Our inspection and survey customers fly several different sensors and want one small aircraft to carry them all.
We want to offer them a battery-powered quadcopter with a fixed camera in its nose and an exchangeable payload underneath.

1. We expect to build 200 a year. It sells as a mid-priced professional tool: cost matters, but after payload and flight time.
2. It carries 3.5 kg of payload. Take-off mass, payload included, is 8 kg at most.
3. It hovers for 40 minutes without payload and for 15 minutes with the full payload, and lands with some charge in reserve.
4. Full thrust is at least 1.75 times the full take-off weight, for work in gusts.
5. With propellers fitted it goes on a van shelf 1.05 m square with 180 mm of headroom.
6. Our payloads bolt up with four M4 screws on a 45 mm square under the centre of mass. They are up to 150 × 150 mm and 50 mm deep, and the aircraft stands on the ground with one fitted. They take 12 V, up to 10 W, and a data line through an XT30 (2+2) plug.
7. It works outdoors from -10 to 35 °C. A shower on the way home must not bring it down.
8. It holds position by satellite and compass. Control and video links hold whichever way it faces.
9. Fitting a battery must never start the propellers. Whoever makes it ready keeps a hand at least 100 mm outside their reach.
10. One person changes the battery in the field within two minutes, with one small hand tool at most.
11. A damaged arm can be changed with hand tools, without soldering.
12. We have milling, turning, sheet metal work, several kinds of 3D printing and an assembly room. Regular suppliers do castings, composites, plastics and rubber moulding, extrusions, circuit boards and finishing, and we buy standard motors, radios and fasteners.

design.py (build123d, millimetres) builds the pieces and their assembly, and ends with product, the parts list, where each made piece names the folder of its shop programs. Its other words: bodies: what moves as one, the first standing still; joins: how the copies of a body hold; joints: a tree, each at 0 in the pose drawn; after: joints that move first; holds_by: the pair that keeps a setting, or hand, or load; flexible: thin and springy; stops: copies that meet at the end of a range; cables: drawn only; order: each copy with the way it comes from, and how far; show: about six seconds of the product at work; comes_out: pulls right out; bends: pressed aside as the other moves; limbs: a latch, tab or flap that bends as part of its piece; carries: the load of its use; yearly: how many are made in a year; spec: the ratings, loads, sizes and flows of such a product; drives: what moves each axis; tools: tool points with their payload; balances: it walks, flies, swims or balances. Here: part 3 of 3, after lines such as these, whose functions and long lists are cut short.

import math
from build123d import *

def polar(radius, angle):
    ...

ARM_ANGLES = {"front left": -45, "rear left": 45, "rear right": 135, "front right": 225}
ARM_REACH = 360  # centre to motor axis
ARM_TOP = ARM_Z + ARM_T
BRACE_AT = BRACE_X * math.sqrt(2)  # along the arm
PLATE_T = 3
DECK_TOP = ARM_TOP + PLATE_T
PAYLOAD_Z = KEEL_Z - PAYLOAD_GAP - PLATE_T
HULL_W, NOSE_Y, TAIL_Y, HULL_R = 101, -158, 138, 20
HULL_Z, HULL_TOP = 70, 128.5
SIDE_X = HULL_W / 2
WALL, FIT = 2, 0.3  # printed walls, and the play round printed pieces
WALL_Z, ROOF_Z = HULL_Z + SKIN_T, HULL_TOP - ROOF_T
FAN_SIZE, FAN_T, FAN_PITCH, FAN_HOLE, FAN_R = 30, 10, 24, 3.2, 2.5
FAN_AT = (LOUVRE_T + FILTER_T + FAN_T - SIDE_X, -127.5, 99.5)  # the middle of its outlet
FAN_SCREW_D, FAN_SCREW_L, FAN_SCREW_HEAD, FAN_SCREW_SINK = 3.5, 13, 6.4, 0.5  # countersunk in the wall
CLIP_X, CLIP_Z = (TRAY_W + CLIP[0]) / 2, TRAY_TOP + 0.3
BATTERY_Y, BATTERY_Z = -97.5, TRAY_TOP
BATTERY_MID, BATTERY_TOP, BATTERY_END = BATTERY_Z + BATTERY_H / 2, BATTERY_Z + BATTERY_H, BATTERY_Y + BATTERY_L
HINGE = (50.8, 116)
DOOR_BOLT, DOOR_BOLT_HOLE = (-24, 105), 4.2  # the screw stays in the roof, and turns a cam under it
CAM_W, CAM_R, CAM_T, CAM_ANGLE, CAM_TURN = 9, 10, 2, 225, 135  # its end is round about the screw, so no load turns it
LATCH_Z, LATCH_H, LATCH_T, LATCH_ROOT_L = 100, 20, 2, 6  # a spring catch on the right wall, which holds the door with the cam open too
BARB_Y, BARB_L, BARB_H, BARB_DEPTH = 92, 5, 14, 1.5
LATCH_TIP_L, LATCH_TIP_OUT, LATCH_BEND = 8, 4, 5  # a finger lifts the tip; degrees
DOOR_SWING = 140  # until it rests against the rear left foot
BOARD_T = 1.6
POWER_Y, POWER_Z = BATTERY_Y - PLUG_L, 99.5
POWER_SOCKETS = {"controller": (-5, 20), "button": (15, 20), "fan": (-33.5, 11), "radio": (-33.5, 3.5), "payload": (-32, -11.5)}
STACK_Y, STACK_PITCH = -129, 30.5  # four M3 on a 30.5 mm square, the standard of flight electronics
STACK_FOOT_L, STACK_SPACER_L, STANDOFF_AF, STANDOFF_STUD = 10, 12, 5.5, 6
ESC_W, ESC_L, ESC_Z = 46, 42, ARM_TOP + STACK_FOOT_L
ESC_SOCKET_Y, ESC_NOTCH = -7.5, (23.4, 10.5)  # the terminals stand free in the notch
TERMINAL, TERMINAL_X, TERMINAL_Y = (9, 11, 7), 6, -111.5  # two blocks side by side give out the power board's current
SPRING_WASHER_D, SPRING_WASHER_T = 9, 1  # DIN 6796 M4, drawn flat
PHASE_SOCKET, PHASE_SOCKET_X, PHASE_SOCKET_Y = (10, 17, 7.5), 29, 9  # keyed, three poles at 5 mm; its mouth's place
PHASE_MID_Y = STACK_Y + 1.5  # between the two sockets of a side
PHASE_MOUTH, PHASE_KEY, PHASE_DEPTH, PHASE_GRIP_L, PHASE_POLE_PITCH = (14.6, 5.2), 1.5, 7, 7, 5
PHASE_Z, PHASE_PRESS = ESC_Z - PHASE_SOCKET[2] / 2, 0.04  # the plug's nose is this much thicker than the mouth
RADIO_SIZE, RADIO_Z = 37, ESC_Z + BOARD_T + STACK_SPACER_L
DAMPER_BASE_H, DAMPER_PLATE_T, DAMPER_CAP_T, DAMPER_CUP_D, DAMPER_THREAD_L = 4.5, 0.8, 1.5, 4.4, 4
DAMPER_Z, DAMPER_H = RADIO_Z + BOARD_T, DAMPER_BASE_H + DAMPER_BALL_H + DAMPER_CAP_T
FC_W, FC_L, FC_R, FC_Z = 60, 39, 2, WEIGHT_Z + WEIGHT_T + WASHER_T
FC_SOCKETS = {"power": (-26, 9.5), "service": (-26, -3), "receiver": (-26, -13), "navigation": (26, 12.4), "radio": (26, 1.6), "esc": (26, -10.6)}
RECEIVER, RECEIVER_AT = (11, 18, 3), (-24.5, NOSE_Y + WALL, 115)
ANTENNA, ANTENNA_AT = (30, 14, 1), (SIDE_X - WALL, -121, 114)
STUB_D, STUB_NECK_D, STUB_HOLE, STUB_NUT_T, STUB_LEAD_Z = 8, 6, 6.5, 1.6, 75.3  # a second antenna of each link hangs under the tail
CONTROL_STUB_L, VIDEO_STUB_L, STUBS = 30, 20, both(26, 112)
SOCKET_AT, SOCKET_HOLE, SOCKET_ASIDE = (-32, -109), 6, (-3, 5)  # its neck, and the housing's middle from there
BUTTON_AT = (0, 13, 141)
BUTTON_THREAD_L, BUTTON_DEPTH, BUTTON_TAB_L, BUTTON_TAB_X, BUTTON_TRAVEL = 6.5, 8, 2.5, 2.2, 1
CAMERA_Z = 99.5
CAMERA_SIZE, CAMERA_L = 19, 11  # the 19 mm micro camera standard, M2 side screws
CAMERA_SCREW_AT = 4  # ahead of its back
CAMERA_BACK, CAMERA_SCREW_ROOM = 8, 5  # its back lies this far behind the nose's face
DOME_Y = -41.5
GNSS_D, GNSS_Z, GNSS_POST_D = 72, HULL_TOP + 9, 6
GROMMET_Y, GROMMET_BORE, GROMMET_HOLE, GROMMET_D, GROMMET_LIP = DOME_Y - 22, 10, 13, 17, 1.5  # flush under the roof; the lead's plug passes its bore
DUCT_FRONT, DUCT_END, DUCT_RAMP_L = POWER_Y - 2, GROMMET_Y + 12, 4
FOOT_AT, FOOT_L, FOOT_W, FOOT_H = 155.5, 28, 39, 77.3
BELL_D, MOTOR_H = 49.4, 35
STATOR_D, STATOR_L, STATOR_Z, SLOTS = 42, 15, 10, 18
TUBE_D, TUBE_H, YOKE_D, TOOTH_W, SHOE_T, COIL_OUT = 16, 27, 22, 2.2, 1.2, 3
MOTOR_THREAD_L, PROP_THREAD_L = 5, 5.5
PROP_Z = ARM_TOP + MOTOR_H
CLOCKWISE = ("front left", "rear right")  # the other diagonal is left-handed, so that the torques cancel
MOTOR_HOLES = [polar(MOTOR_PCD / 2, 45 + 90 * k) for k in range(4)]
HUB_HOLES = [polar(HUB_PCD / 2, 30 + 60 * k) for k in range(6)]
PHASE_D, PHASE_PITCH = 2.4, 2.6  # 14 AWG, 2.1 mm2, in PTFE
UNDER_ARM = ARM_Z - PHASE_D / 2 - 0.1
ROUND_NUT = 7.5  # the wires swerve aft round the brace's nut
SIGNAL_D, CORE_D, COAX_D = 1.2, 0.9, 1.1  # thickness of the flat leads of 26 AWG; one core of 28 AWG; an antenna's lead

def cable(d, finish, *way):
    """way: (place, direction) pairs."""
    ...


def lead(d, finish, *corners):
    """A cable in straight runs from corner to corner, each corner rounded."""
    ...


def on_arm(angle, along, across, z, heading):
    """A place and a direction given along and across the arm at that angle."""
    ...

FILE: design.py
def phase_wire(side, front, k):
    """Wire k of a motor: from its plug aft beside the battery, out of the window, under the arm and up into the motor."""
    lane, level, angle = (1 - k) * PHASE_PITCH, DECK_TOP + 1.6 + k * 2.5, -45 if front else 45
    pole = PHASE_MID_Y + (-PHASE_SOCKET_Y if front else PHASE_SOCKET_Y) + (1 - k) * PHASE_POLE_PITCH
    grip, x = PHASE_SOCKET_X + PHASE_GRIP_L, 46.9 if front else 44.2
    way = [((grip, pole, PHASE_Z), (1, 0, 0)), ((x, pole + x - grip + 1, (level + PHASE_Z) / 2), (0, 1, 0)), ((x, -90, level), (0, 1, 0)), ((x, -53, level), (0, 1, 0))]
    if front:
        way += [((51, -43.6, level), (1, 1, -0.1)),
                on_arm(angle, 74 - 2.5 * k, 17.5 + 2.2 * k, 72 + k / 2, (0.6, 0.3, -0.8)),
                on_arm(angle, 86 - 3 * k, 14, 65.5 - 2 * k, (0.65, -0.75, -0.05)),
                on_arm(angle, 92.5, 6.5 + lane, UNDER_ARM, (1, -0.4, 0)),
                on_arm(angle, 116, 4 + lane, UNDER_ARM, (1, -0.1, 0))]
    else:
        way += [((49.5, -40, level - 0.3), (1, 1.2, -0.1)), ((53.2 + k * 1.2, -24, level - 4), (0, 1, -0.25)),
                ((56.2 - lane, 30, UNDER_ARM - 0.5), (0, 1, -0.03)), on_arm(angle, 92.5, lane, UNDER_ARM, (1, 0, 0))]
    runs = [(FOOT_AT - FOOT_L / 2 - 2, 0), (BRACE_AT - 30, 0), (BRACE_AT, ROUND_NUT), (BRACE_AT + 30, 0), (ARM_REACH - 34, 0)]
    way += [on_arm(angle, along, lane + aside, UNDER_ARM, (1, 0, 0)) for along, aside in runs]
    way += [on_arm(angle, ARM_REACH - 27, lane, UNDER_ARM + 2.9, (1, 0, 1)), on_arm(angle, ARM_REACH - 16.5, lane, ARM_TOP + STATOR_Z - COIL_OUT - 0.8, (1, 0, 1))]
    return cable(PHASE_D, "#d8d2a0 plastic", *[((side * x, y, z), (side * u, v, w)) for (x, y, z), (u, v, w) in way])


def on_power(name, y, aside=0):
    """The first two corners of a lead that leaves a socket of the power board and runs forward to y."""
    x, z = POWER_SOCKETS[name][0] + aside, POWER_Z + POWER_SOCKETS[name][1]
    return (x, POWER_Y - BOARD_T, z), (x, y, z)


def into_controller(name, z, aside=0):
    """The last two corners of a lead that comes down from that height into a socket of the flight controller."""
    x, y = FC_SOCKETS[name][0], STACK_Y + FC_SOCKETS[name][1] + aside
    return (x, y, z), (x, y, FC_Z + BOARD_T)


def on_radio(y, x):
    """The first two corners of a lead that leaves a side of the radio and runs out to x."""
    return (math.copysign(RADIO_SIZE / 2, x), STACK_Y + y, RADIO_LEADS_Z), (x, STACK_Y + y, RADIO_LEADS_Z)


def to_stub(side):
    """The corners of an antenna's lead through the clips on the tray's edge, and in under the tray."""
    x, y = STUBS[side > 0]
    return (side * CLIP_X, COAX_Y, CLIP_Z), (side * CLIP_X, 66, CLIP_Z), (side * CLIP_X, 82, ARM_TOP + 1.5), (x, y - 10, STUB_LEAD_Z), (x, y - 2, STUB_LEAD_Z)


def from_dome(x, z):
    """The corners of a lead that slants down through the roof's grommet and runs forward in the duct."""
    return (x, GROMMET_Y + 4, z), (x, GROMMET_Y - 2, UNDER_ROOF), (x, DUCT_FRONT - 4, UNDER_ROOF)


RISE, FALL, FORWARD, AFT, LEFT, RIGHT = (0, 0, 1), (0, 0, -1), (0, -1, 0), (0, 1, 0), (1, 0, 0), (-1, 0, 0)
RADIO_LEADS_Z, ESC_LEAD_Z, CAMERA_LEAD_Z = RADIO_Z + BOARD_T + 2, ESC_Z + BOARD_T + 1.5, CAMERA_Z + 7
OVER_STACK, UNDER_ROOF, BESIDE_STACK, PAST_PLUGS = 125.5, ROOF_Z - SIGNAL_D / 2, 36, POWER_Y - BOARD_T - 12  # no lead bends within its plug
RECEIVER_LEAD_Z = 122
COAX_X, COAX_Y = CLIP_X, -103
BUTTON_LEAD_Z = BUTTON_AT[2] - BUTTON_DEPTH - 1.5
RECEIVER_FACE = RECEIVER_AT[1] + RECEIVER[2]
SIGNAL = "black plastic"

# Rails
#   Battery, 21.6 V (18 to 25.2), 50 A in loaded hover and 160 A for seconds: pack with its protection board -> blade plug -> main switch on the
#     power board -> two bolted terminals and flexible links -> speed controller, 60 A a channel -> a keyed plug and three 14 AWG wires to each motor, 40 A peak.
#     Plus and minus lie over each other in the board's layers and 12 mm apart at the terminals, so that they make no loop near the compass.
#     No brakes; no encoders (back-EMF).
#   12 V, 2 A: converter on the power board -> fan, video radio with camera, and payload socket.
#   5 V, 1 A: converter on the power board -> arming latch, and flight controller -> satellite receiver with compass and lamp, control receiver.
#   3.3 V, 0.5 A: regulator on the flight controller -> processor, inertial sensor, barometer.
#   The converters have a 3 A fuse, the payload one of 1 A; diodes guard converters and flight controller against a reversed supply.
# Signals, all to keyed sockets on the flight controller: four throttle lines with pull-downs, current and telemetry of the speed controller; a serial
#   line each to satellite receiver, control receiver and video radio; and by way of the power board the payload's line, the pack's thermistor and the stop line.
# Stop: the main switch is open whenever a pack is pushed in, so the blades meet no bulk capacitor and the drives are dead. A press of half a second on the
#   arming button closes it after 10 s, over 50 ms; the next press, also within the 10 s, opens it and takes the drives' power away. A latch holds the state, so a bouncing contact
#   or a broken lead changes nothing. The processor can open the switch and end the 10 s (remote stop), but can't close it. Pulling the battery isolates everything.
# The dome's leads are shut in the duct as far as the nose, and nipped at its mouth. The canopy's leads have 80 mm more there than drawn, folded ahead of
#   the bulkhead, so that it lifts before they are unplugged
CABLES = [
    *[phase_wire(side, front, k) for side in (1, -1) for front in (True, False) for k in range(3)],
    # speed controller to flight controller
    lead(SIGNAL_D, SIGNAL, (ESC_W / 2, STACK_Y + ESC_SOCKET_Y, ESC_LEAD_Z), (BESIDE_STACK, STACK_Y + ESC_SOCKET_Y, ESC_LEAD_Z),
         (BESIDE_STACK, STACK_Y + FC_SOCKETS["esc"][1], OVER_STACK), *into_controller("esc", OVER_STACK)),
    # 5 V to the flight controller, 12 V to the radio, the payload and (two cores) the fan
    lead(SIGNAL_D, SIGNAL, *on_power("controller", PAST_PLUGS), *into_controller("power", UNDER_ROOF)),
    lead(SIGNAL_D, SIGNAL, *on_power("radio", STACK_Y + 5), *on_radio(5, -24)[::-1]),
    lead(SIGNAL_D, SIGNAL, *on_power("payload", PAST_PLUGS), (-22, PAST_PLUGS, 90), (-22, SOCKET_AT[1] + 1, 90), (*SOCKET_AT, 79), (*SOCKET_AT, ARM_TOP + 1)),
    *[lead(CORE_D, SIGNAL, *on_power("fan", PAST_PLUGS, way / 2), (way / 2 - 33.5, PAST_PLUGS, 119), (FAN_AT[0] - 1, FAN_AT[1] - way / 2, 119),
           (FAN_AT[0] - 1, FAN_AT[1] - way / 2, FAN_AT[2] + FAN_SIZE / 2)) for way in (-1, 1)],
    # the radio, data, and its two antennas
    lead(SIGNAL_D, SIGNAL, *on_radio(-7, 25), (25, NOSE_Y + CAMERA_BACK - 1, CAMERA_LEAD_Z), (CAMERA_SIZE / 2, NOSE_Y + CAMERA_BACK - 1, CAMERA_LEAD_Z)),
    lead(SIGNAL_D, SIGNAL, *on_radio(-2, BESIDE_STACK), (BESIDE_STACK, STACK_Y + FC_SOCKETS["radio"][1] - 2, OVER_STACK), *into_controller("radio", OVER_STACK)),
    lead(COAX_D, SIGNAL, *on_radio(3, 30), (COAX_X, *ANTENNA_AT[1:]), (ANTENNA_AT[0] - ANTENNA[2], *ANTENNA_AT[1:])),
    lead(COAX_D, SIGNAL, *on_radio(5, COAX_X), (COAX_X, COAX_Y, RADIO_LEADS_Z), *to_stub(1)),
    # control receiver and its second antenna
    lead(SIGNAL_D, SIGNAL, (RECEIVER_AT[0], RECEIVER_FACE, RECEIVER_LEAD_Z), *into_controller("receiver", ROOF_Z)),
    lead(COAX_D, SIGNAL, (RECEIVER_AT[0] - 4, RECEIVER_FACE, RECEIVER_LEAD_Z), (RECEIVER_AT[0] - 4, -150, RECEIVER_LEAD_Z), (-COAX_X, -138, RECEIVER_LEAD_Z),
         (-COAX_X, COAX_Y, RECEIVER_LEAD_Z), *to_stub(-1)),
    # satellite receiver (supply and data side by side), and beside it both cores of the arming button
    *[lead(SIGNAL_D, SIGNAL, (x, DOME_Y - 11.5, GNSS_Z - 2.5), *from_dome(x, GNSS_Z - 2.5), *into_controller("navigation", UNDER_ROOF, way))
      for way, x in ((-1, 1), (1, 2.4))],
    *[lead(SIGNAL_D, SIGNAL, (way * BUTTON_TAB_X, BUTTON_AT[1], BUTTON_LEAD_Z), (way * BUTTON_TAB_X, 0, BUTTON_LEAD_Z), *from_dome(x, BUTTON_LEAD_Z), (x, way - 124, 123),
           *on_power("button", way - 124, -0.625 * way)[::-1]) for way, x in ((-1, -2.4), (1, -1))],
]


# ---------------------------------------------------------------- product

def copies(name, first, last=None):
    return [f"{name}-{k}" for k in range(first, (last or first) + 1)]


def tapped(d, pitch, places, z_from, z_to):
    return [{"male": False, "d": d, "pitch": pitch, "from": [x, y, z_from], "to": [x, y, z_to]} for x, y in places]


def fixed_parts(n):
    return [f"Motor base-{n}", f"Motor stator-{n}", f"Motor winding-{n}", *copies("Motor bearing outer ring", 2 * n - 1, 2 * n)]


def turning_parts(n):
    return [f"Motor {part}-{n}" for part in ("rotor ring", "bell cap", "magnets", "end ring", "shaft", "shaft retainer")] + copies("Motor bearing inner ring", 2 * n - 1, 2 * n)


def propeller_of(n):
    return f"Propeller {'CW' if n % 2 else 'CCW'}-{(n + 1) // 2}"


def put(names, way=None, travel=30):
    names = [names] if isinstance(names, str) else names
    return {"put": names, "from": list(way), "travel": travel} if way else {"put": names}


def arm_steps(n, angle):
    root = [-v for v in polar(1, angle)] + [0]
    return {"group": f"arm {n}", "steps": [
        put(f"Arm-{n}"), put(fixed_parts(n) + turning_parts(n), RISE), put(copies("Motor screw", 4 * n - 3, 4 * n), FALL),
        # each passes over the motor's plug first, and then slides along arm and wires
        put(f"Sleeve-{2 * n}", root, 330), put(f"Foot-{n}", root, 190), put(f"Sleeve-{2 * n - 1}", root, 135)]}


CARBON = {"material": "aluminium 7075-T6", "finish": "#85807a anodised"}
NYLON = {"material": "PA12", "finish": "#5c5a57 plastic"}
MOTOR = "brushless outrunner motor 4215, 420 KV, 25.2 V, 40 A, 900 W, propeller pilot 4"
PUSH_BUTTON = "panel push button 12 mm, momentary, flush, short body, IP67, gold contacts"
PACK = "lithium-ion battery pack 6S3P 21700 in a hard case, 21.6 V, 18 Ah, 180 A, with protection board and thermistor"
COOLING_FAN = "axial fan 30 x 30 x 10, 12 V 0.8 W, 7 m3/h"
DAMPER = "bonded hollow silicone damping ball mount 11 x 11 M3, 30 Shore A, 0.7 N/mm, stud 6 mm and tapped hole"
TERMINAL_SCREW = "button head socket screw M4 x 8 with captive conical spring washer 9 x 1, 4 kN"
BLACK_STEEL = "blackened steel"
ROTOR_JOINTS = [f"{name} rotor" for name in ARM_ANGLES]
RATED_NM, PEAK_NM, PEAK_RPM, PEAK_THRUST = 0.55, 0.9, 6700, 39
PAYLOAD_KG = 3.5
STUD = [{"male": True, "d": 3, "pitch": 0.5, "from": [0, 0, 0], "to": [0, 0, -STANDOFF_STUD]}]
STUB_NECK = [{"male": True, "d": STUB_NECK_D, "pitch": 0.75, "from": [0, 0, 0], "to": [0, 0, PLATE_T + STUB_NUT_T]}]
PACK_CONTACTS = ["Battery plus contact-1", *copies("Battery minus contact", 1, 2), *copies("Battery thermistor contact", 1, 2)]
PACK_PARTS = ["Battery-1", "Battery pull loop-1", *PACK_CONTACTS]
DOOR_FREE = {"door bolt": CAM_TURN, "latch": LATCH_BEND}

product = {
    "name": "Quadcopter, 8 kg take-off mass",
    "yearly": 200,
    "balances": True,
    "pieces": {
        "Arm": {"folder": "arm", **CARBON},
        "Brace": {"folder": "brace", **CARBON},
        "Upper plate": {"folder": "upper_plate", **CARBON},
        "Lower plate": {"folder": "lower_plate", **CARBON},
        "Nose floor": {"folder": "nose_floor", **CARBON},
        "Tail floor": {"folder": "tail_floor", **CARBON},
        "Roof": {"folder": "roof", **CARBON},
        "Payload plate": {"folder": "payload_plate", "material": "aluminium 6061-T6", "finish": "black anodised"},  # soft enough for its clinch nuts
        "Shell": {"folder": "shell", **NYLON},
        "Tail door": {"folder": "tail_door", **NYLON},
        "Battery tray": {"folder": "battery_tray", **NYLON},
        "Lead duct": {"folder": "lead_duct", **NYLON},
        "Damper weight": {"folder": "damper_weight", "material": "brass C260", "finish": "brass"},
        "Door cam": {"folder": "door_cam", "material": "stainless steel 304", "finish": "stainless steel", "threads": tapped(3, 0.5, [(0, 0)], CAM_T, 0)},
        "Plinth": {"folder": "plinth", **NYLON},
        "Camera bezel": {"folder": "camera_bezel", "material": "PA12", "finish": "#3c3f44 plastic"},
        # polyurethane of 70 Shore D (400 MPa): each jaw grips with 30 N, and a hook lets go at 63 N, where a drifting landing gives 13
        "Foot": {"folder": "foot", "material": "TPU", "finish": "#2c2c2c plastic"},
        "Sleeve": {"folder": "sleeve", "material": "TPU", "finish": "#77776c plastic"},
        "Dome": {"folder": "dome", "material": "PC", "finish": "#55616f plastic"},
        "Door pad": {"folder": "door_pad", "material": "foam", "finish": "black foam"},
        "Power board": {"folder": "power_board", "material": "FR4"},
        "Flight controller": {"folder": "flight_controller", "material": "FR4"},
        "Motor base": {"bought": MOTOR, "material": "aluminium 7075", "finish": "#45484c anodised", "grams": 26, "threads": tapped(3, 0.5, MOTOR_HOLES, 0, MOTOR_THREAD_L)},
        "Motor stator": {"bought": MOTOR, "material": "silicon steel", "finish": BLACK_STEEL, "grams": 76},
        "Motor winding": {"bought": MOTOR, "material": "copper", "finish": "#4a2c1c paint", "grams": 52},
        "Motor bearing outer ring": {"bought": MOTOR, "material": "bearing steel", "finish": "steel", "grams": 1.5},
        "Motor bearing inner ring": {"bought": MOTOR, "material": "bearing steel", "finish": "steel", "grams": 1.1},
        "Motor shaft": {"bought": MOTOR, "material": "hardened steel", "finish": "steel", "grams": 8},
        "Motor shaft retainer": {"bought": MOTOR, "material": "steel", "finish": BLACK_STEEL, "grams": 1},
        "Motor bell cap": {"bought": MOTOR, "material": "aluminium 7075", "finish": "#45484c anodised", "grams": 18, "threads": tapped(2, 0.4, HUB_HOLES, MOTOR_H, MOTOR_H - PROP_THREAD_L)},
        "Motor rotor ring": {"bought": MOTOR, "material": "mild steel", "finish": "#1b1b1b paint", "grams": 31},
        "Motor magnets": {"bought": MOTOR, "material": "neodymium", "finish": "nickel", "grams": 27},
        "Motor end ring": {"bought": MOTOR, "material": "aluminium 7075", "finish": "#45484c anodised", "grams": 4},
        "Propeller CW": {"bought": "carbon propeller 17.4 x 6 inch, clockwise", "material": "carbon fibre", "finish": "#938d86 plastic", "grams": 35},
        "Propeller CCW": {"bought": "carbon propeller 17.4 x 6 inch, anticlockwise", "material": "carbon fibre", "finish": "#938d86 plastic", "grams": 35},
        # power cells of 10 milliohm, rated to 60 A and 80 C: a loaded flight warms them by 39 K. Cells 1332 g, case 110, holders 20, links 25, board 23
        "Battery": {"bought": PACK, "material": "lithium cells", "finish": "blue plastic", "grams": 1510},
        "Battery plus contact": {"bought": PACK, "material": "phosphor bronze", "finish": "gold", "grams": 2.9, "flexible": True},
        "Battery minus contact": {"bought": PACK, "material": "phosphor bronze", "finish": "gold", "grams": 1.5, "flexible": True},
        "Battery thermistor contact": {"bought": PACK, "material": "phosphor bronze", "finish": "gold", "grams": 0.7, "flexible": True},
        "Battery pull loop": {"bought": PACK, "material": "polyester webbing", "finish": "red fabric", "grams": 0.5},
        "Battery plug": {"bought": "battery blade connector, 10 blades, 160 A, board mount", "material": "brass", "finish": "gold", "grams": 13},
        "Bus terminal": {"bought": "board power terminal M4, right angle, 6 pins, 160 A", "material": "brass", "finish": "tin", "grams": 5.4,
                         "threads": [{"male": False, "d": 4, "pitch": 0.7, "from": [0, TERMINAL[2] / 2, POWER_Y - BOARD_T - TERMINAL_Y], "to": [0, -TERMINAL[2] / 2, POWER_Y - BOARD_T - TERMINAL_Y]}]},
        "Bus link": {"bought": "flexible laminated copper link 9 x 0.8, eight foils, insulated loop, M4 eye and solder end, 160 A peak", "material": "copper", "finish": "tin", "grams": 2},
        "Speed controller": {"bought": "brushless speed controller 4 in 1, 25.2 V, 4 x 60 A, with current sensor, finned heat sink and motor sockets", "material": "FR4", "finish": "#a0665a anodised", "grams": 46},
        "Motor plug": {"bought": "keyed motor plug, 3 poles, 60 A peak, for 14 AWG", "material": "PA6", "finish": "yellow plastic", "grams": 2.5},
        "Fan frame": {"bought": COOLING_FAN, "material": "PBT", "finish": "black plastic", "grams": 5.2},
        "Fan rotor": {"bought": COOLING_FAN, "material": "PBT", "finish": "black plastic", "grams": 3.6},
        "Fan filter": {"bought": "fan filter 30 x 30, water-repellent polyester mesh 0.1 mm in a frame", "material": "PP", "finish": "black plastic", "grams": 0.5},
        "Video radio": {"bought": "video and telemetry radio module 12 V 6 W, with heat sink and two antenna ports", "material": "FR4", "finish": "black anodised", "grams": 22},
        "Camera": {"bought": "micro camera 19 mm, M12 lens, 12 V 1 W", "material": "ABS", "finish": "#17181a plastic", "grams": 9,
                   "threads": [{"male": False, "d": 2, "pitch": 0.4, "from": [way * CAMERA_SIZE / 2, 0, CAMERA_SCREW_AT - CAMERA_BACK], "to": [way * (CAMERA_SIZE / 2 - 4), 0, CAMERA_SCREW_AT - CAMERA_BACK]} for way in (-1, 1)]},
        "Satellite receiver": {"bought": "GNSS receiver module with patch antenna, compass and status LED, 5 V 0.6 W", "material": "FR4", "finish": "green plastic", "grams": 42},
        # a light pipe, set down on the receiver's LED as it is bonded
        "Status lamp": {"bought": "light pipe 3 mm for the status LED", "material": "PC", "finish": "white plastic", "grams": 0.2},
        "Control receiver": {"bought": "radio control diversity receiver module 2.4 GHz with ceramic antenna and antenna port, 5 V 0.5 W", "material": "FR4", "finish": "black plastic", "grams": 2},
        "Antenna": {"bought": "self-adhesive flat antenna 5.8 GHz", "material": "polyimide", "finish": "black plastic", "grams": 1},
        "Tail control antenna": {"bought": "screw-mount stub antenna 2.4 GHz, M6, with lead", "material": "ABS", "finish": "black plastic", "grams": 4, "threads": STUB_NECK},
        "Tail video antenna": {"bought": "screw-mount stub antenna 5.8 GHz, M6, with lead", "material": "ABS", "finish": "black plastic", "grams": 3, "threads": STUB_NECK},
        "Antenna nut": {"bought": "panel nut M6 x 0.75, 8 across flats", "material": "nickel brass", "finish": "nickel", "grams": 0.4, "threads": tapped(STUB_NECK_D, 0.75, [(0, 0)], 0, STUB_NUT_T)},
        "Payload socket": {"bought": "XT30 (2+2) socket in a moulded right-angle housing, with lead, 12 V 15 A", "material": "PA6", "finish": "black plastic", "grams": 4},
        "Arming button body": {"bought": PUSH_BUTTON, "material": "stainless steel 304", "finish": "stainless steel", "grams": 3.5,
                               "threads": [{"male": True, "d": 12, "pitch": 0.75, "from": [0, 0, 0], "to": [0, 0, -BUTTON_THREAD_L]}]},
        "Arming button cap": {"bought": PUSH_BUTTON, "material": "stainless steel 304", "finish": "stainless steel", "grams": 0.8},
        "Arming button nut": {"bought": PUSH_BUTTON, "material": "nickel brass", "finish": "nickel", "grams": 1.1, "threads": tapped(12, 0.75, [(0, 0)], -WALL, -WALL - 3)},
        "Roof grommet": {"bought": "nylon shoulder bush for cables, bore 10, for a 13 mm hole in 1 mm sheet", "material": "PA6", "finish": "black plastic", "grams": 0.3},
        "Hinge pin": {"bought": "ISO2338 2x55", "finish": "stainless steel"},
        "Root bolt": {"bought": "ISO7380 M4x18", "finish": BLACK_STEEL},
        "Root nut": {"bought": "ISO10511 M4"},
        "Brace screw": {"bought": "ISO7380 M3x10", "finish": "stainless steel"},
        "Brace nut": {"bought": "ISO4032 M3", "finish": "stainless steel"},
        "Motor screw": {"bought": "ISO7380 M3x6", "finish": BLACK_STEEL},
        "Propeller screw": {"bought": "ISO4762 M2x6", "finish": BLACK_STEEL},
        "Floor bolt": {"bought": "ISO7380 M3x12", "finish": BLACK_STEEL},
        "Floor nut": {"bought": "ISO10511 M3"},
        "Tray screw": {"bought": "ISO7380 M3x6", "finish": BLACK_STEEL},
        "Payload plate screw": {"bought": "ISO10642 M3x16"},
        "Payload spacer": {"bought": "aluminium round spacer M3 x 5, plain, outside 8", "material": "aluminium", "finish": "black anodised", "grams": 0.57},
        "Lower plate nut": {"bought": "ISO10511 M3"},
        "Payload nut": {"bought": "CLINCH M4"},
        "Stack screw": {"bought": "ISO7380 M3x8", "finish": BLACK_STEEL},
        "Stack foot": {"bought": "hexagon standoff M3 x 10, female-female, 5.5 across flats, aluminium", "material": "aluminium", "finish": "plain aluminium", "grams": 0.55,
                       "threads": tapped(3, 0.5, [(0, 0)], 0, STACK_FOOT_L)},
        "Stack spacer": {"bought": "male-female hexagon standoff M3 x 12 + 6, 5.5 across flats, aluminium", "material": "aluminium", "finish": "plain aluminium", "grams": 0.85,
                         "threads": STUD + tapped(3, 0.5, [(0, 0)], STACK_SPACER_L, STACK_SPACER_L - STANDOFF_STUD)},
        "Damper stud": {"bought": DAMPER, "material": "aluminium", "finish": "plain aluminium", "grams": 0.5, "threads": STUD},
        "Damping bush": {"bought": DAMPER, "material": "silicone", "finish": "blue rubber", "grams": 0.1},
        "Damper nut": {"bought": DAMPER, "material": "aluminium", "finish": "plain aluminium", "grams": 0.25, "threads": tapped(3, 0.5, [(0, 0)], DAMPER_H, DAMPER_H - DAMPER_THREAD_L)},
        "Flight controller washer": {"bought": "ISO7089 M3"},
        "Flight controller screw": {"bought": "ISO7380 M3x8"},
        "Terminal washer": {"bought": TERMINAL_SCREW, "material": "spring steel", "finish": "zinc steel", "grams": 0.4},
        "Terminal screw": {"bought": TERMINAL_SCREW, "material": "steel", "finish": "zinc steel", "grams": 1.3,
                           "threads": [{"male": True, "d": 4, "pitch": 0.7, "from": [0, 0, -SPRING_WASHER_T], "to": [0, 0, -8]}]},
        "Fan screw": {"bought": "countersunk self-tapping fan screw 3.5 x 13", "material": "steel", "finish": BLACK_STEEL, "grams": 0.9,
                      "threads": [{"male": True, "d": FAN_SCREW_D, "pitch": -1.3, "from": [0, 0, -WALL], "to": [0, 0, -FAN_SCREW_L]}]},
        "Tray insert": {"bought": "INSERT M3x4"},
        "Power board screw": {"bought": "ISO7380 M3x5"},
        "Lug insert": {"bought": "INSERT M3x4"},
        "Shell screw": {"bought": "ISO7380 M3x8", "finish": BLACK_STEEL},
        "Roof insert": {"bought": "INSERT M3x4"},
        "Plinth screw": {"bought": "ISO7380 M3x10", "finish": "stainless steel"},
        "Receiver screw": {"bought": "TAPPING 2.2x6.5"},
        "Duct screw": {"bought": "TAPPING 2.2x6.5"},
        "Bezel screw": {"bought": "TAPPING 2.2x6.5"},
        "Camera screw": {"bought": "ISO7045 M2x5"},
        "Door bolt": {"bought": "ISO7380 M3x4", "finish": "stainless steel"},
        "Door bolt sleeve": {"bought": "stainless steel round spacer M3 x 1.5, plain, outside 4", "material": "stainless steel", "finish": "stainless steel", "grams": 0.05},
        "Door bolt spring": {"bought": "wave spring washer 4.2 x 8 x 0.2, free height 1, 20 N at 0.5", "material": "stainless spring steel", "finish": "stainless steel", "grams": 0.06},
    },
    "bodies": {
        "frame": ["Lower plate-1"],
        **{name: turning_parts(n) + [propeller_of(n)] + copies("Propeller screw", 6 * n - 5, 6 * n) for n, name in enumerate(ROTOR_JOINTS, 1)},
        "door": ["Tail door-1", "Door pad-1"],
        "door bolt": ["Door bolt-1", "Door bolt sleeve-1", "Door bolt spring-1", "Door cam-1"],
        "battery": PACK_PARTS,
        "button": ["Arming button cap-1"],
        "fan": ["Fan rotor-1"],
    },
    # Lock nuts have nylon rings, and every other screw in a metal thread goes in with medium thread-locker. The door bolt is tightened on its sleeve
    # and locked in the cam for good, with the high-strength grade. The two terminals are brushed with the boards' varnish once they are tight.
    "joins": [
        *[[nut, "Payload plate-1", "press"] for nut in copies("Payload nut", 1, 4)],
        *[[insert, "Shell-1", "press"] for insert in copies("Lug insert", 1, 4) + copies("Roof insert", 1, 4)],
        *[[insert, "Battery tray-1", "press"] for insert in copies("Tray insert", 1, 8)],
        *[[f"Sleeve-{k}", f"Arm-{(k + 1) // 2}", "press"] for k in range(1, 9)],
        *[[f"Foot-{n}", f"Arm-{n}", "clamp"] for n in range(1, 5)],
        *[[plug, "Speed controller-1", "press"] for plug in copies("Motor plug", 1, 4)],
        *[[contact, "Battery-1", "press"] for contact in PACK_CONTACTS],
        ["Hinge pin-1", "Shell-1", "glue"],
        ["Roof-1", "Shell-1", "glue"],  # elastic polyurethane adhesive on the primed ledge; the wall's top stays dry, so that the nylon can grow under the roof
        ["Roof grommet-1", "Roof-1", "glue"],
        *[[washer, "Damper weight-1", "glue"] for washer in copies("Flight controller washer", 1, 4)],
        *[[f"Damping bush-{n}", f"Damper {end}-{n}", "glue"] for n in range(1, 5) for end in ("stud", "nut")],  # the mounts come bonded
        ["Dome-1", "Plinth-1", "glue"],
        ["Status lamp-1", "Dome-1", "glue"],
        # pad, control receiver and antenna are self-adhesive, and peel off
        ["Door pad-1", "Tail door-1", "glue"],
        ["Battery pull loop-1", "Battery-1", "glue"],
        ["Control receiver-1", "Shell-1", "glue"],
        ["Antenna-1", "Shell-1", "glue"],
        ["Payload socket-1", "Nose floor-1", "glue"],
        *[[part, "Power board-1", "solder"] for part in ["Battery plug-1", *copies("Bus terminal", 1, 2)]],
        *[[link, "Speed controller-1", "solder"] for link in copies("Bus link", 1, 2)],
    ],
    "joints": [
        *[{"name": f"{name} rotor", "type": "hinge", "on": "frame", "moves": f"{name} rotor", "at": [*polar(ARM_REACH, angle), PROP_Z], "axis": [0, 0, -1 if name in CLOCKWISE else 1]}
          for name, angle in ARM_ANGLES.items()],
        {"name": "door", "type": "hinge", "on": "frame", "moves": "door", "at": [*HINGE, BATTERY_MID], "axis": [0, 0, -1], "range": [0, DOOR_SWING], "after": DOOR_FREE, "holds_by": "hand"},
        {"name": "door bolt", "type": "hinge", "on": "frame", "moves": "door bolt", "at": [*DOOR_BOLT, HULL_TOP], "axis": [0, 0, 1], "range": [0, CAM_TURN],
         "holds_by": ["Door bolt spring-1", "Roof-1"]},
        {"name": "battery", "type": "slide", "on": "frame", "moves": "battery", "at": [0, 0, BATTERY_MID], "axis": [0, 1, 0], "range": [0, TAIL_Y - BATTERY_Y], "comes_out": True,
         "after": {**DOOR_FREE, "door": DOOR_SWING}},
        {"name": "button", "type": "slide", "on": "frame", "moves": "button", "at": list(BUTTON_AT), "axis": [0, 0, -1], "range": [0, BUTTON_TRAVEL]},
        {"name": "fan", "type": "hinge", "on": "frame", "moves": "fan", "at": list(FAN_AT), "axis": [1, 0, 0]},
    ],
    "limbs": [{"name": "latch", "of": "Tail door-1", "box": [[-SIDE_X - 10, BARB_Y - 20, LATCH_Z - LATCH_H], [WALL - SIDE_X, HINGE[1], LATCH_Z + LATCH_H]],
               "at": [-SIDE_X - FIT - LATCH_T / 2, HINGE[1], LATCH_Z], "axis": [0, 0, -1], "range": [0, LATCH_BEND]}],
    "stops": [{"joint": "door", "at": DOOR_SWING, "between": ["Tail door-1", "Foot-2"]},
              *[{"joint": "door bolt", "at": at, "between": ["Door cam-1", "Tail door-1"]} for at in (0, CAM_TURN)]],
    "bends": [["Door pad-1", "Battery-1"], *[[contact, "Battery plug-1"] for contact in PACK_CONTACTS]],
    "drives": [{"joint": name, "by": [f"Motor stator-{n}", f"Motor magnets-{n}"], "rated": RATED_NM, "peak": PEAK_NM, "speed": PEAK_RPM * 6, "brake": False} for n, name in enumerate(ROTOR_JOINTS, 1)],
    "tools": [{"on": "Payload plate-1", "at": [0, 0, PAYLOAD_Z], "payload_kg": PAYLOAD_KG}],
    "carries": [{"on": ["Payload plate-1"], "newtons": round(PAYLOAD_KG * 9.81)}],
    "cables": CABLES,
    "order": [
        *[arm_steps(n, angle) for n, angle in enumerate(ARM_ANGLES.values(), 1)],
        {"group": "nose floor", "steps": [put("Nose floor-1"), put("Payload socket-1", FALL), put(copies("Stack foot", 1, 4), RISE), put(copies("Stack screw", 1, 4), FALL)]},
        {"group": "tail floor", "steps": [put("Tail floor-1"), put(["Tail control antenna-1", "Tail video antenna-1"], FALL), put(copies("Antenna nut", 1, 2), RISE)]},
        {"group": "power board", "steps": [put("Power board-1"), put("Battery plug-1", AFT), put(copies("Bus terminal", 1, 2), FORWARD)]},
        {"group": "tray", "steps": [put("Battery tray-1"), put(copies("Tray insert", 1, 4), FORWARD), put(copies("Tray insert", 5, 8), FALL),
                                    put("@power board", FORWARD), put(copies("Power board screw", 1, 4), FORWARD)]},
        {"group": "payload plate", "steps": [put("Payload plate-1"), put(copies("Payload nut", 1, 4), RISE), put(copies("Payload spacer", 1, 4), RISE)]},
        {"group": "camera", "steps": [put("Camera bezel-1"), put("Camera-1", AFT), put("Camera screw-1", RIGHT), put("Camera screw-2", LEFT)]},
        {"group": "roof", "steps": [put("Roof-1"), put("Roof grommet-1", RISE)]},
        {"group": "navigation", "steps": [put("Plinth-1"), put(["Arming button body-1", "Arming button cap-1"], RISE), put("Arming button nut-1", FALL),
                                          put("Satellite receiver-1", FALL), put(copies("Receiver screw", 1, 4), FALL), put("Dome-1", RISE), put("Status lamp-1", RISE)]},
        {"group": "door", "steps": [put("Tail door-1"), put("Door pad-1", FORWARD, 45)]},
        {"group": "canopy", "steps": [
            put("Shell-1"), put(copies("Lug insert", 1, 4), FALL), put(copies("Roof insert", 1, 4), RISE), put("@camera", FORWARD), put(copies("Bezel screw", 1, 2), AFT, 20),
            put("Fan filter-1", LEFT), put(["Fan frame-1", "Fan rotor-1"], LEFT), put(copies("Fan screw", 1, 4), RIGHT), put("Control receiver-1", AFT, 10), put("Antenna-1", RIGHT, 20),
            put("@roof", RISE), put("@navigation", RISE), put(copies("Plinth screw", 1, 4), RISE), put("Lead duct-1", FALL, 60), put(copies("Duct screw", 1, 2), FALL, 60),
            # the canopy lies on its back: sleeve and wave washer drop over the bolt, and the door's tongue keeps the cam from turning as the bolt is driven into it
            put("@door", AFT, 70), put("Hinge pin-1", FALL, 60), put("Door bolt-1", RISE),
            put("Door bolt sleeve-1", FALL, 60), put("Door bolt spring-1", FALL, 60), put("Door cam-1", FALL, 60)]},
        {"group": "speed controller", "steps": [put("Speed controller-1"), put(copies("Bus link", 1, 2), FALL)]},
        {"group": "damper weight", "steps": [put("Damper weight-1"), put(copies("Flight controller washer", 1, 4), RISE)]},
        put("Lower plate-1"), *[put(f"@arm {n}", RISE, 90) for n in range(1, 5)],
        put("Upper plate-1", RISE), put(copies("Root bolt", 1, 8), RISE), put(copies("Root nut", 1, 8), FALL),
        put(copies("Brace", 1, 2), RISE), put(copies("Brace screw", 1, 4), RISE), put(copies("Brace nut", 1, 4), FALL),
        put("@nose floor", FALL), put("@tail floor", FALL), put(copies("Floor bolt", 1, 8), RISE), put(copies("Floor nut", 1, 8), FALL),
        put("@payload plate", FALL), put(copies("Payload plate screw", 1, 4), FALL), put(copies("Lower plate nut", 1, 4), RISE),
        put("@tray", RISE, 60), put(copies("Tray screw", 1, 4), FALL),
        put("@speed controller", FORWARD, 60), put(copies("Stack spacer", 1, 4), RISE, 50),
        *[{"put": [f"Terminal screw-{n}", f"Terminal washer-{n}"], "path": [[0, 0, 12], [0, -2.5, 0], [0, 0, 40]]} for n in (1, 2)],
        put("Video radio-1", FORWARD, 60),
        *[put([f"{part}-{n}" for part in ("Damper stud", "Damping bush", "Damper nut")], RISE) for n in range(1, 5)],
        put("@damper weight", FORWARD, 60), put("Flight controller-1", FORWARD, 60), put(copies("Flight controller screw", 1, 4), RISE),
        put(["Motor plug-1", "Motor plug-3"], RIGHT), put(["Motor plug-2", "Motor plug-4"], LEFT),
        put("@canopy", RISE, 70), put(copies("Shell screw", 1, 4), FALL),
        put(PACK_PARTS, AFT, 250),  # with the lock undone and the door swung open
        *[put(propeller_of(n), RISE) for n in range(1, 5)], put(copies("Propeller screw", 1, 24), RISE),
    ],
    "show": [
        {"move": {"button": BUTTON_TRAVEL, "fan": 720}, "light": True, "seconds": 0.5},  # arm
        {"move": {"button": 0, "fan": 1440}, "seconds": 0.3},
        {"move": dict.fromkeys(ROTOR_JOINTS, 360), "seconds": 1.2},  # spin up; the wait of 10 s is left out
        {"move": dict.fromkeys(ROTOR_JOINTS, 1800), "seconds": 1.6, "steady": True},  # climb
        {"move": dict(zip(ROTOR_JOINTS, (2700, 3060, 3060, 2700))), "seconds": 1.3, "steady": True},  # the rear pair runs faster: forward flight
        {"move": dict(zip(ROTOR_JOINTS, (3960, 3960, 4320, 3600))), "seconds": 1.3, "steady": True},  # one diagonal runs faster: turn
    ],
    "spec": {
        "grams": 4500,  # 8 kg take-off mass less 3.5 kg payload; 140 g of it are wiring
        "volts": 21.6, "watts": 460, "run_hours": 0.67,  # hover without payload
        "loads": [{"on": f"Motor base-{n}", "newtons": PEAK_THRUST, "way": [0, 0, 1], "at": [*polar(ARM_REACH, angle), ARM_TOP]} for n, angle in enumerate(ARM_ANGLES.values(), 1)],
    },
}
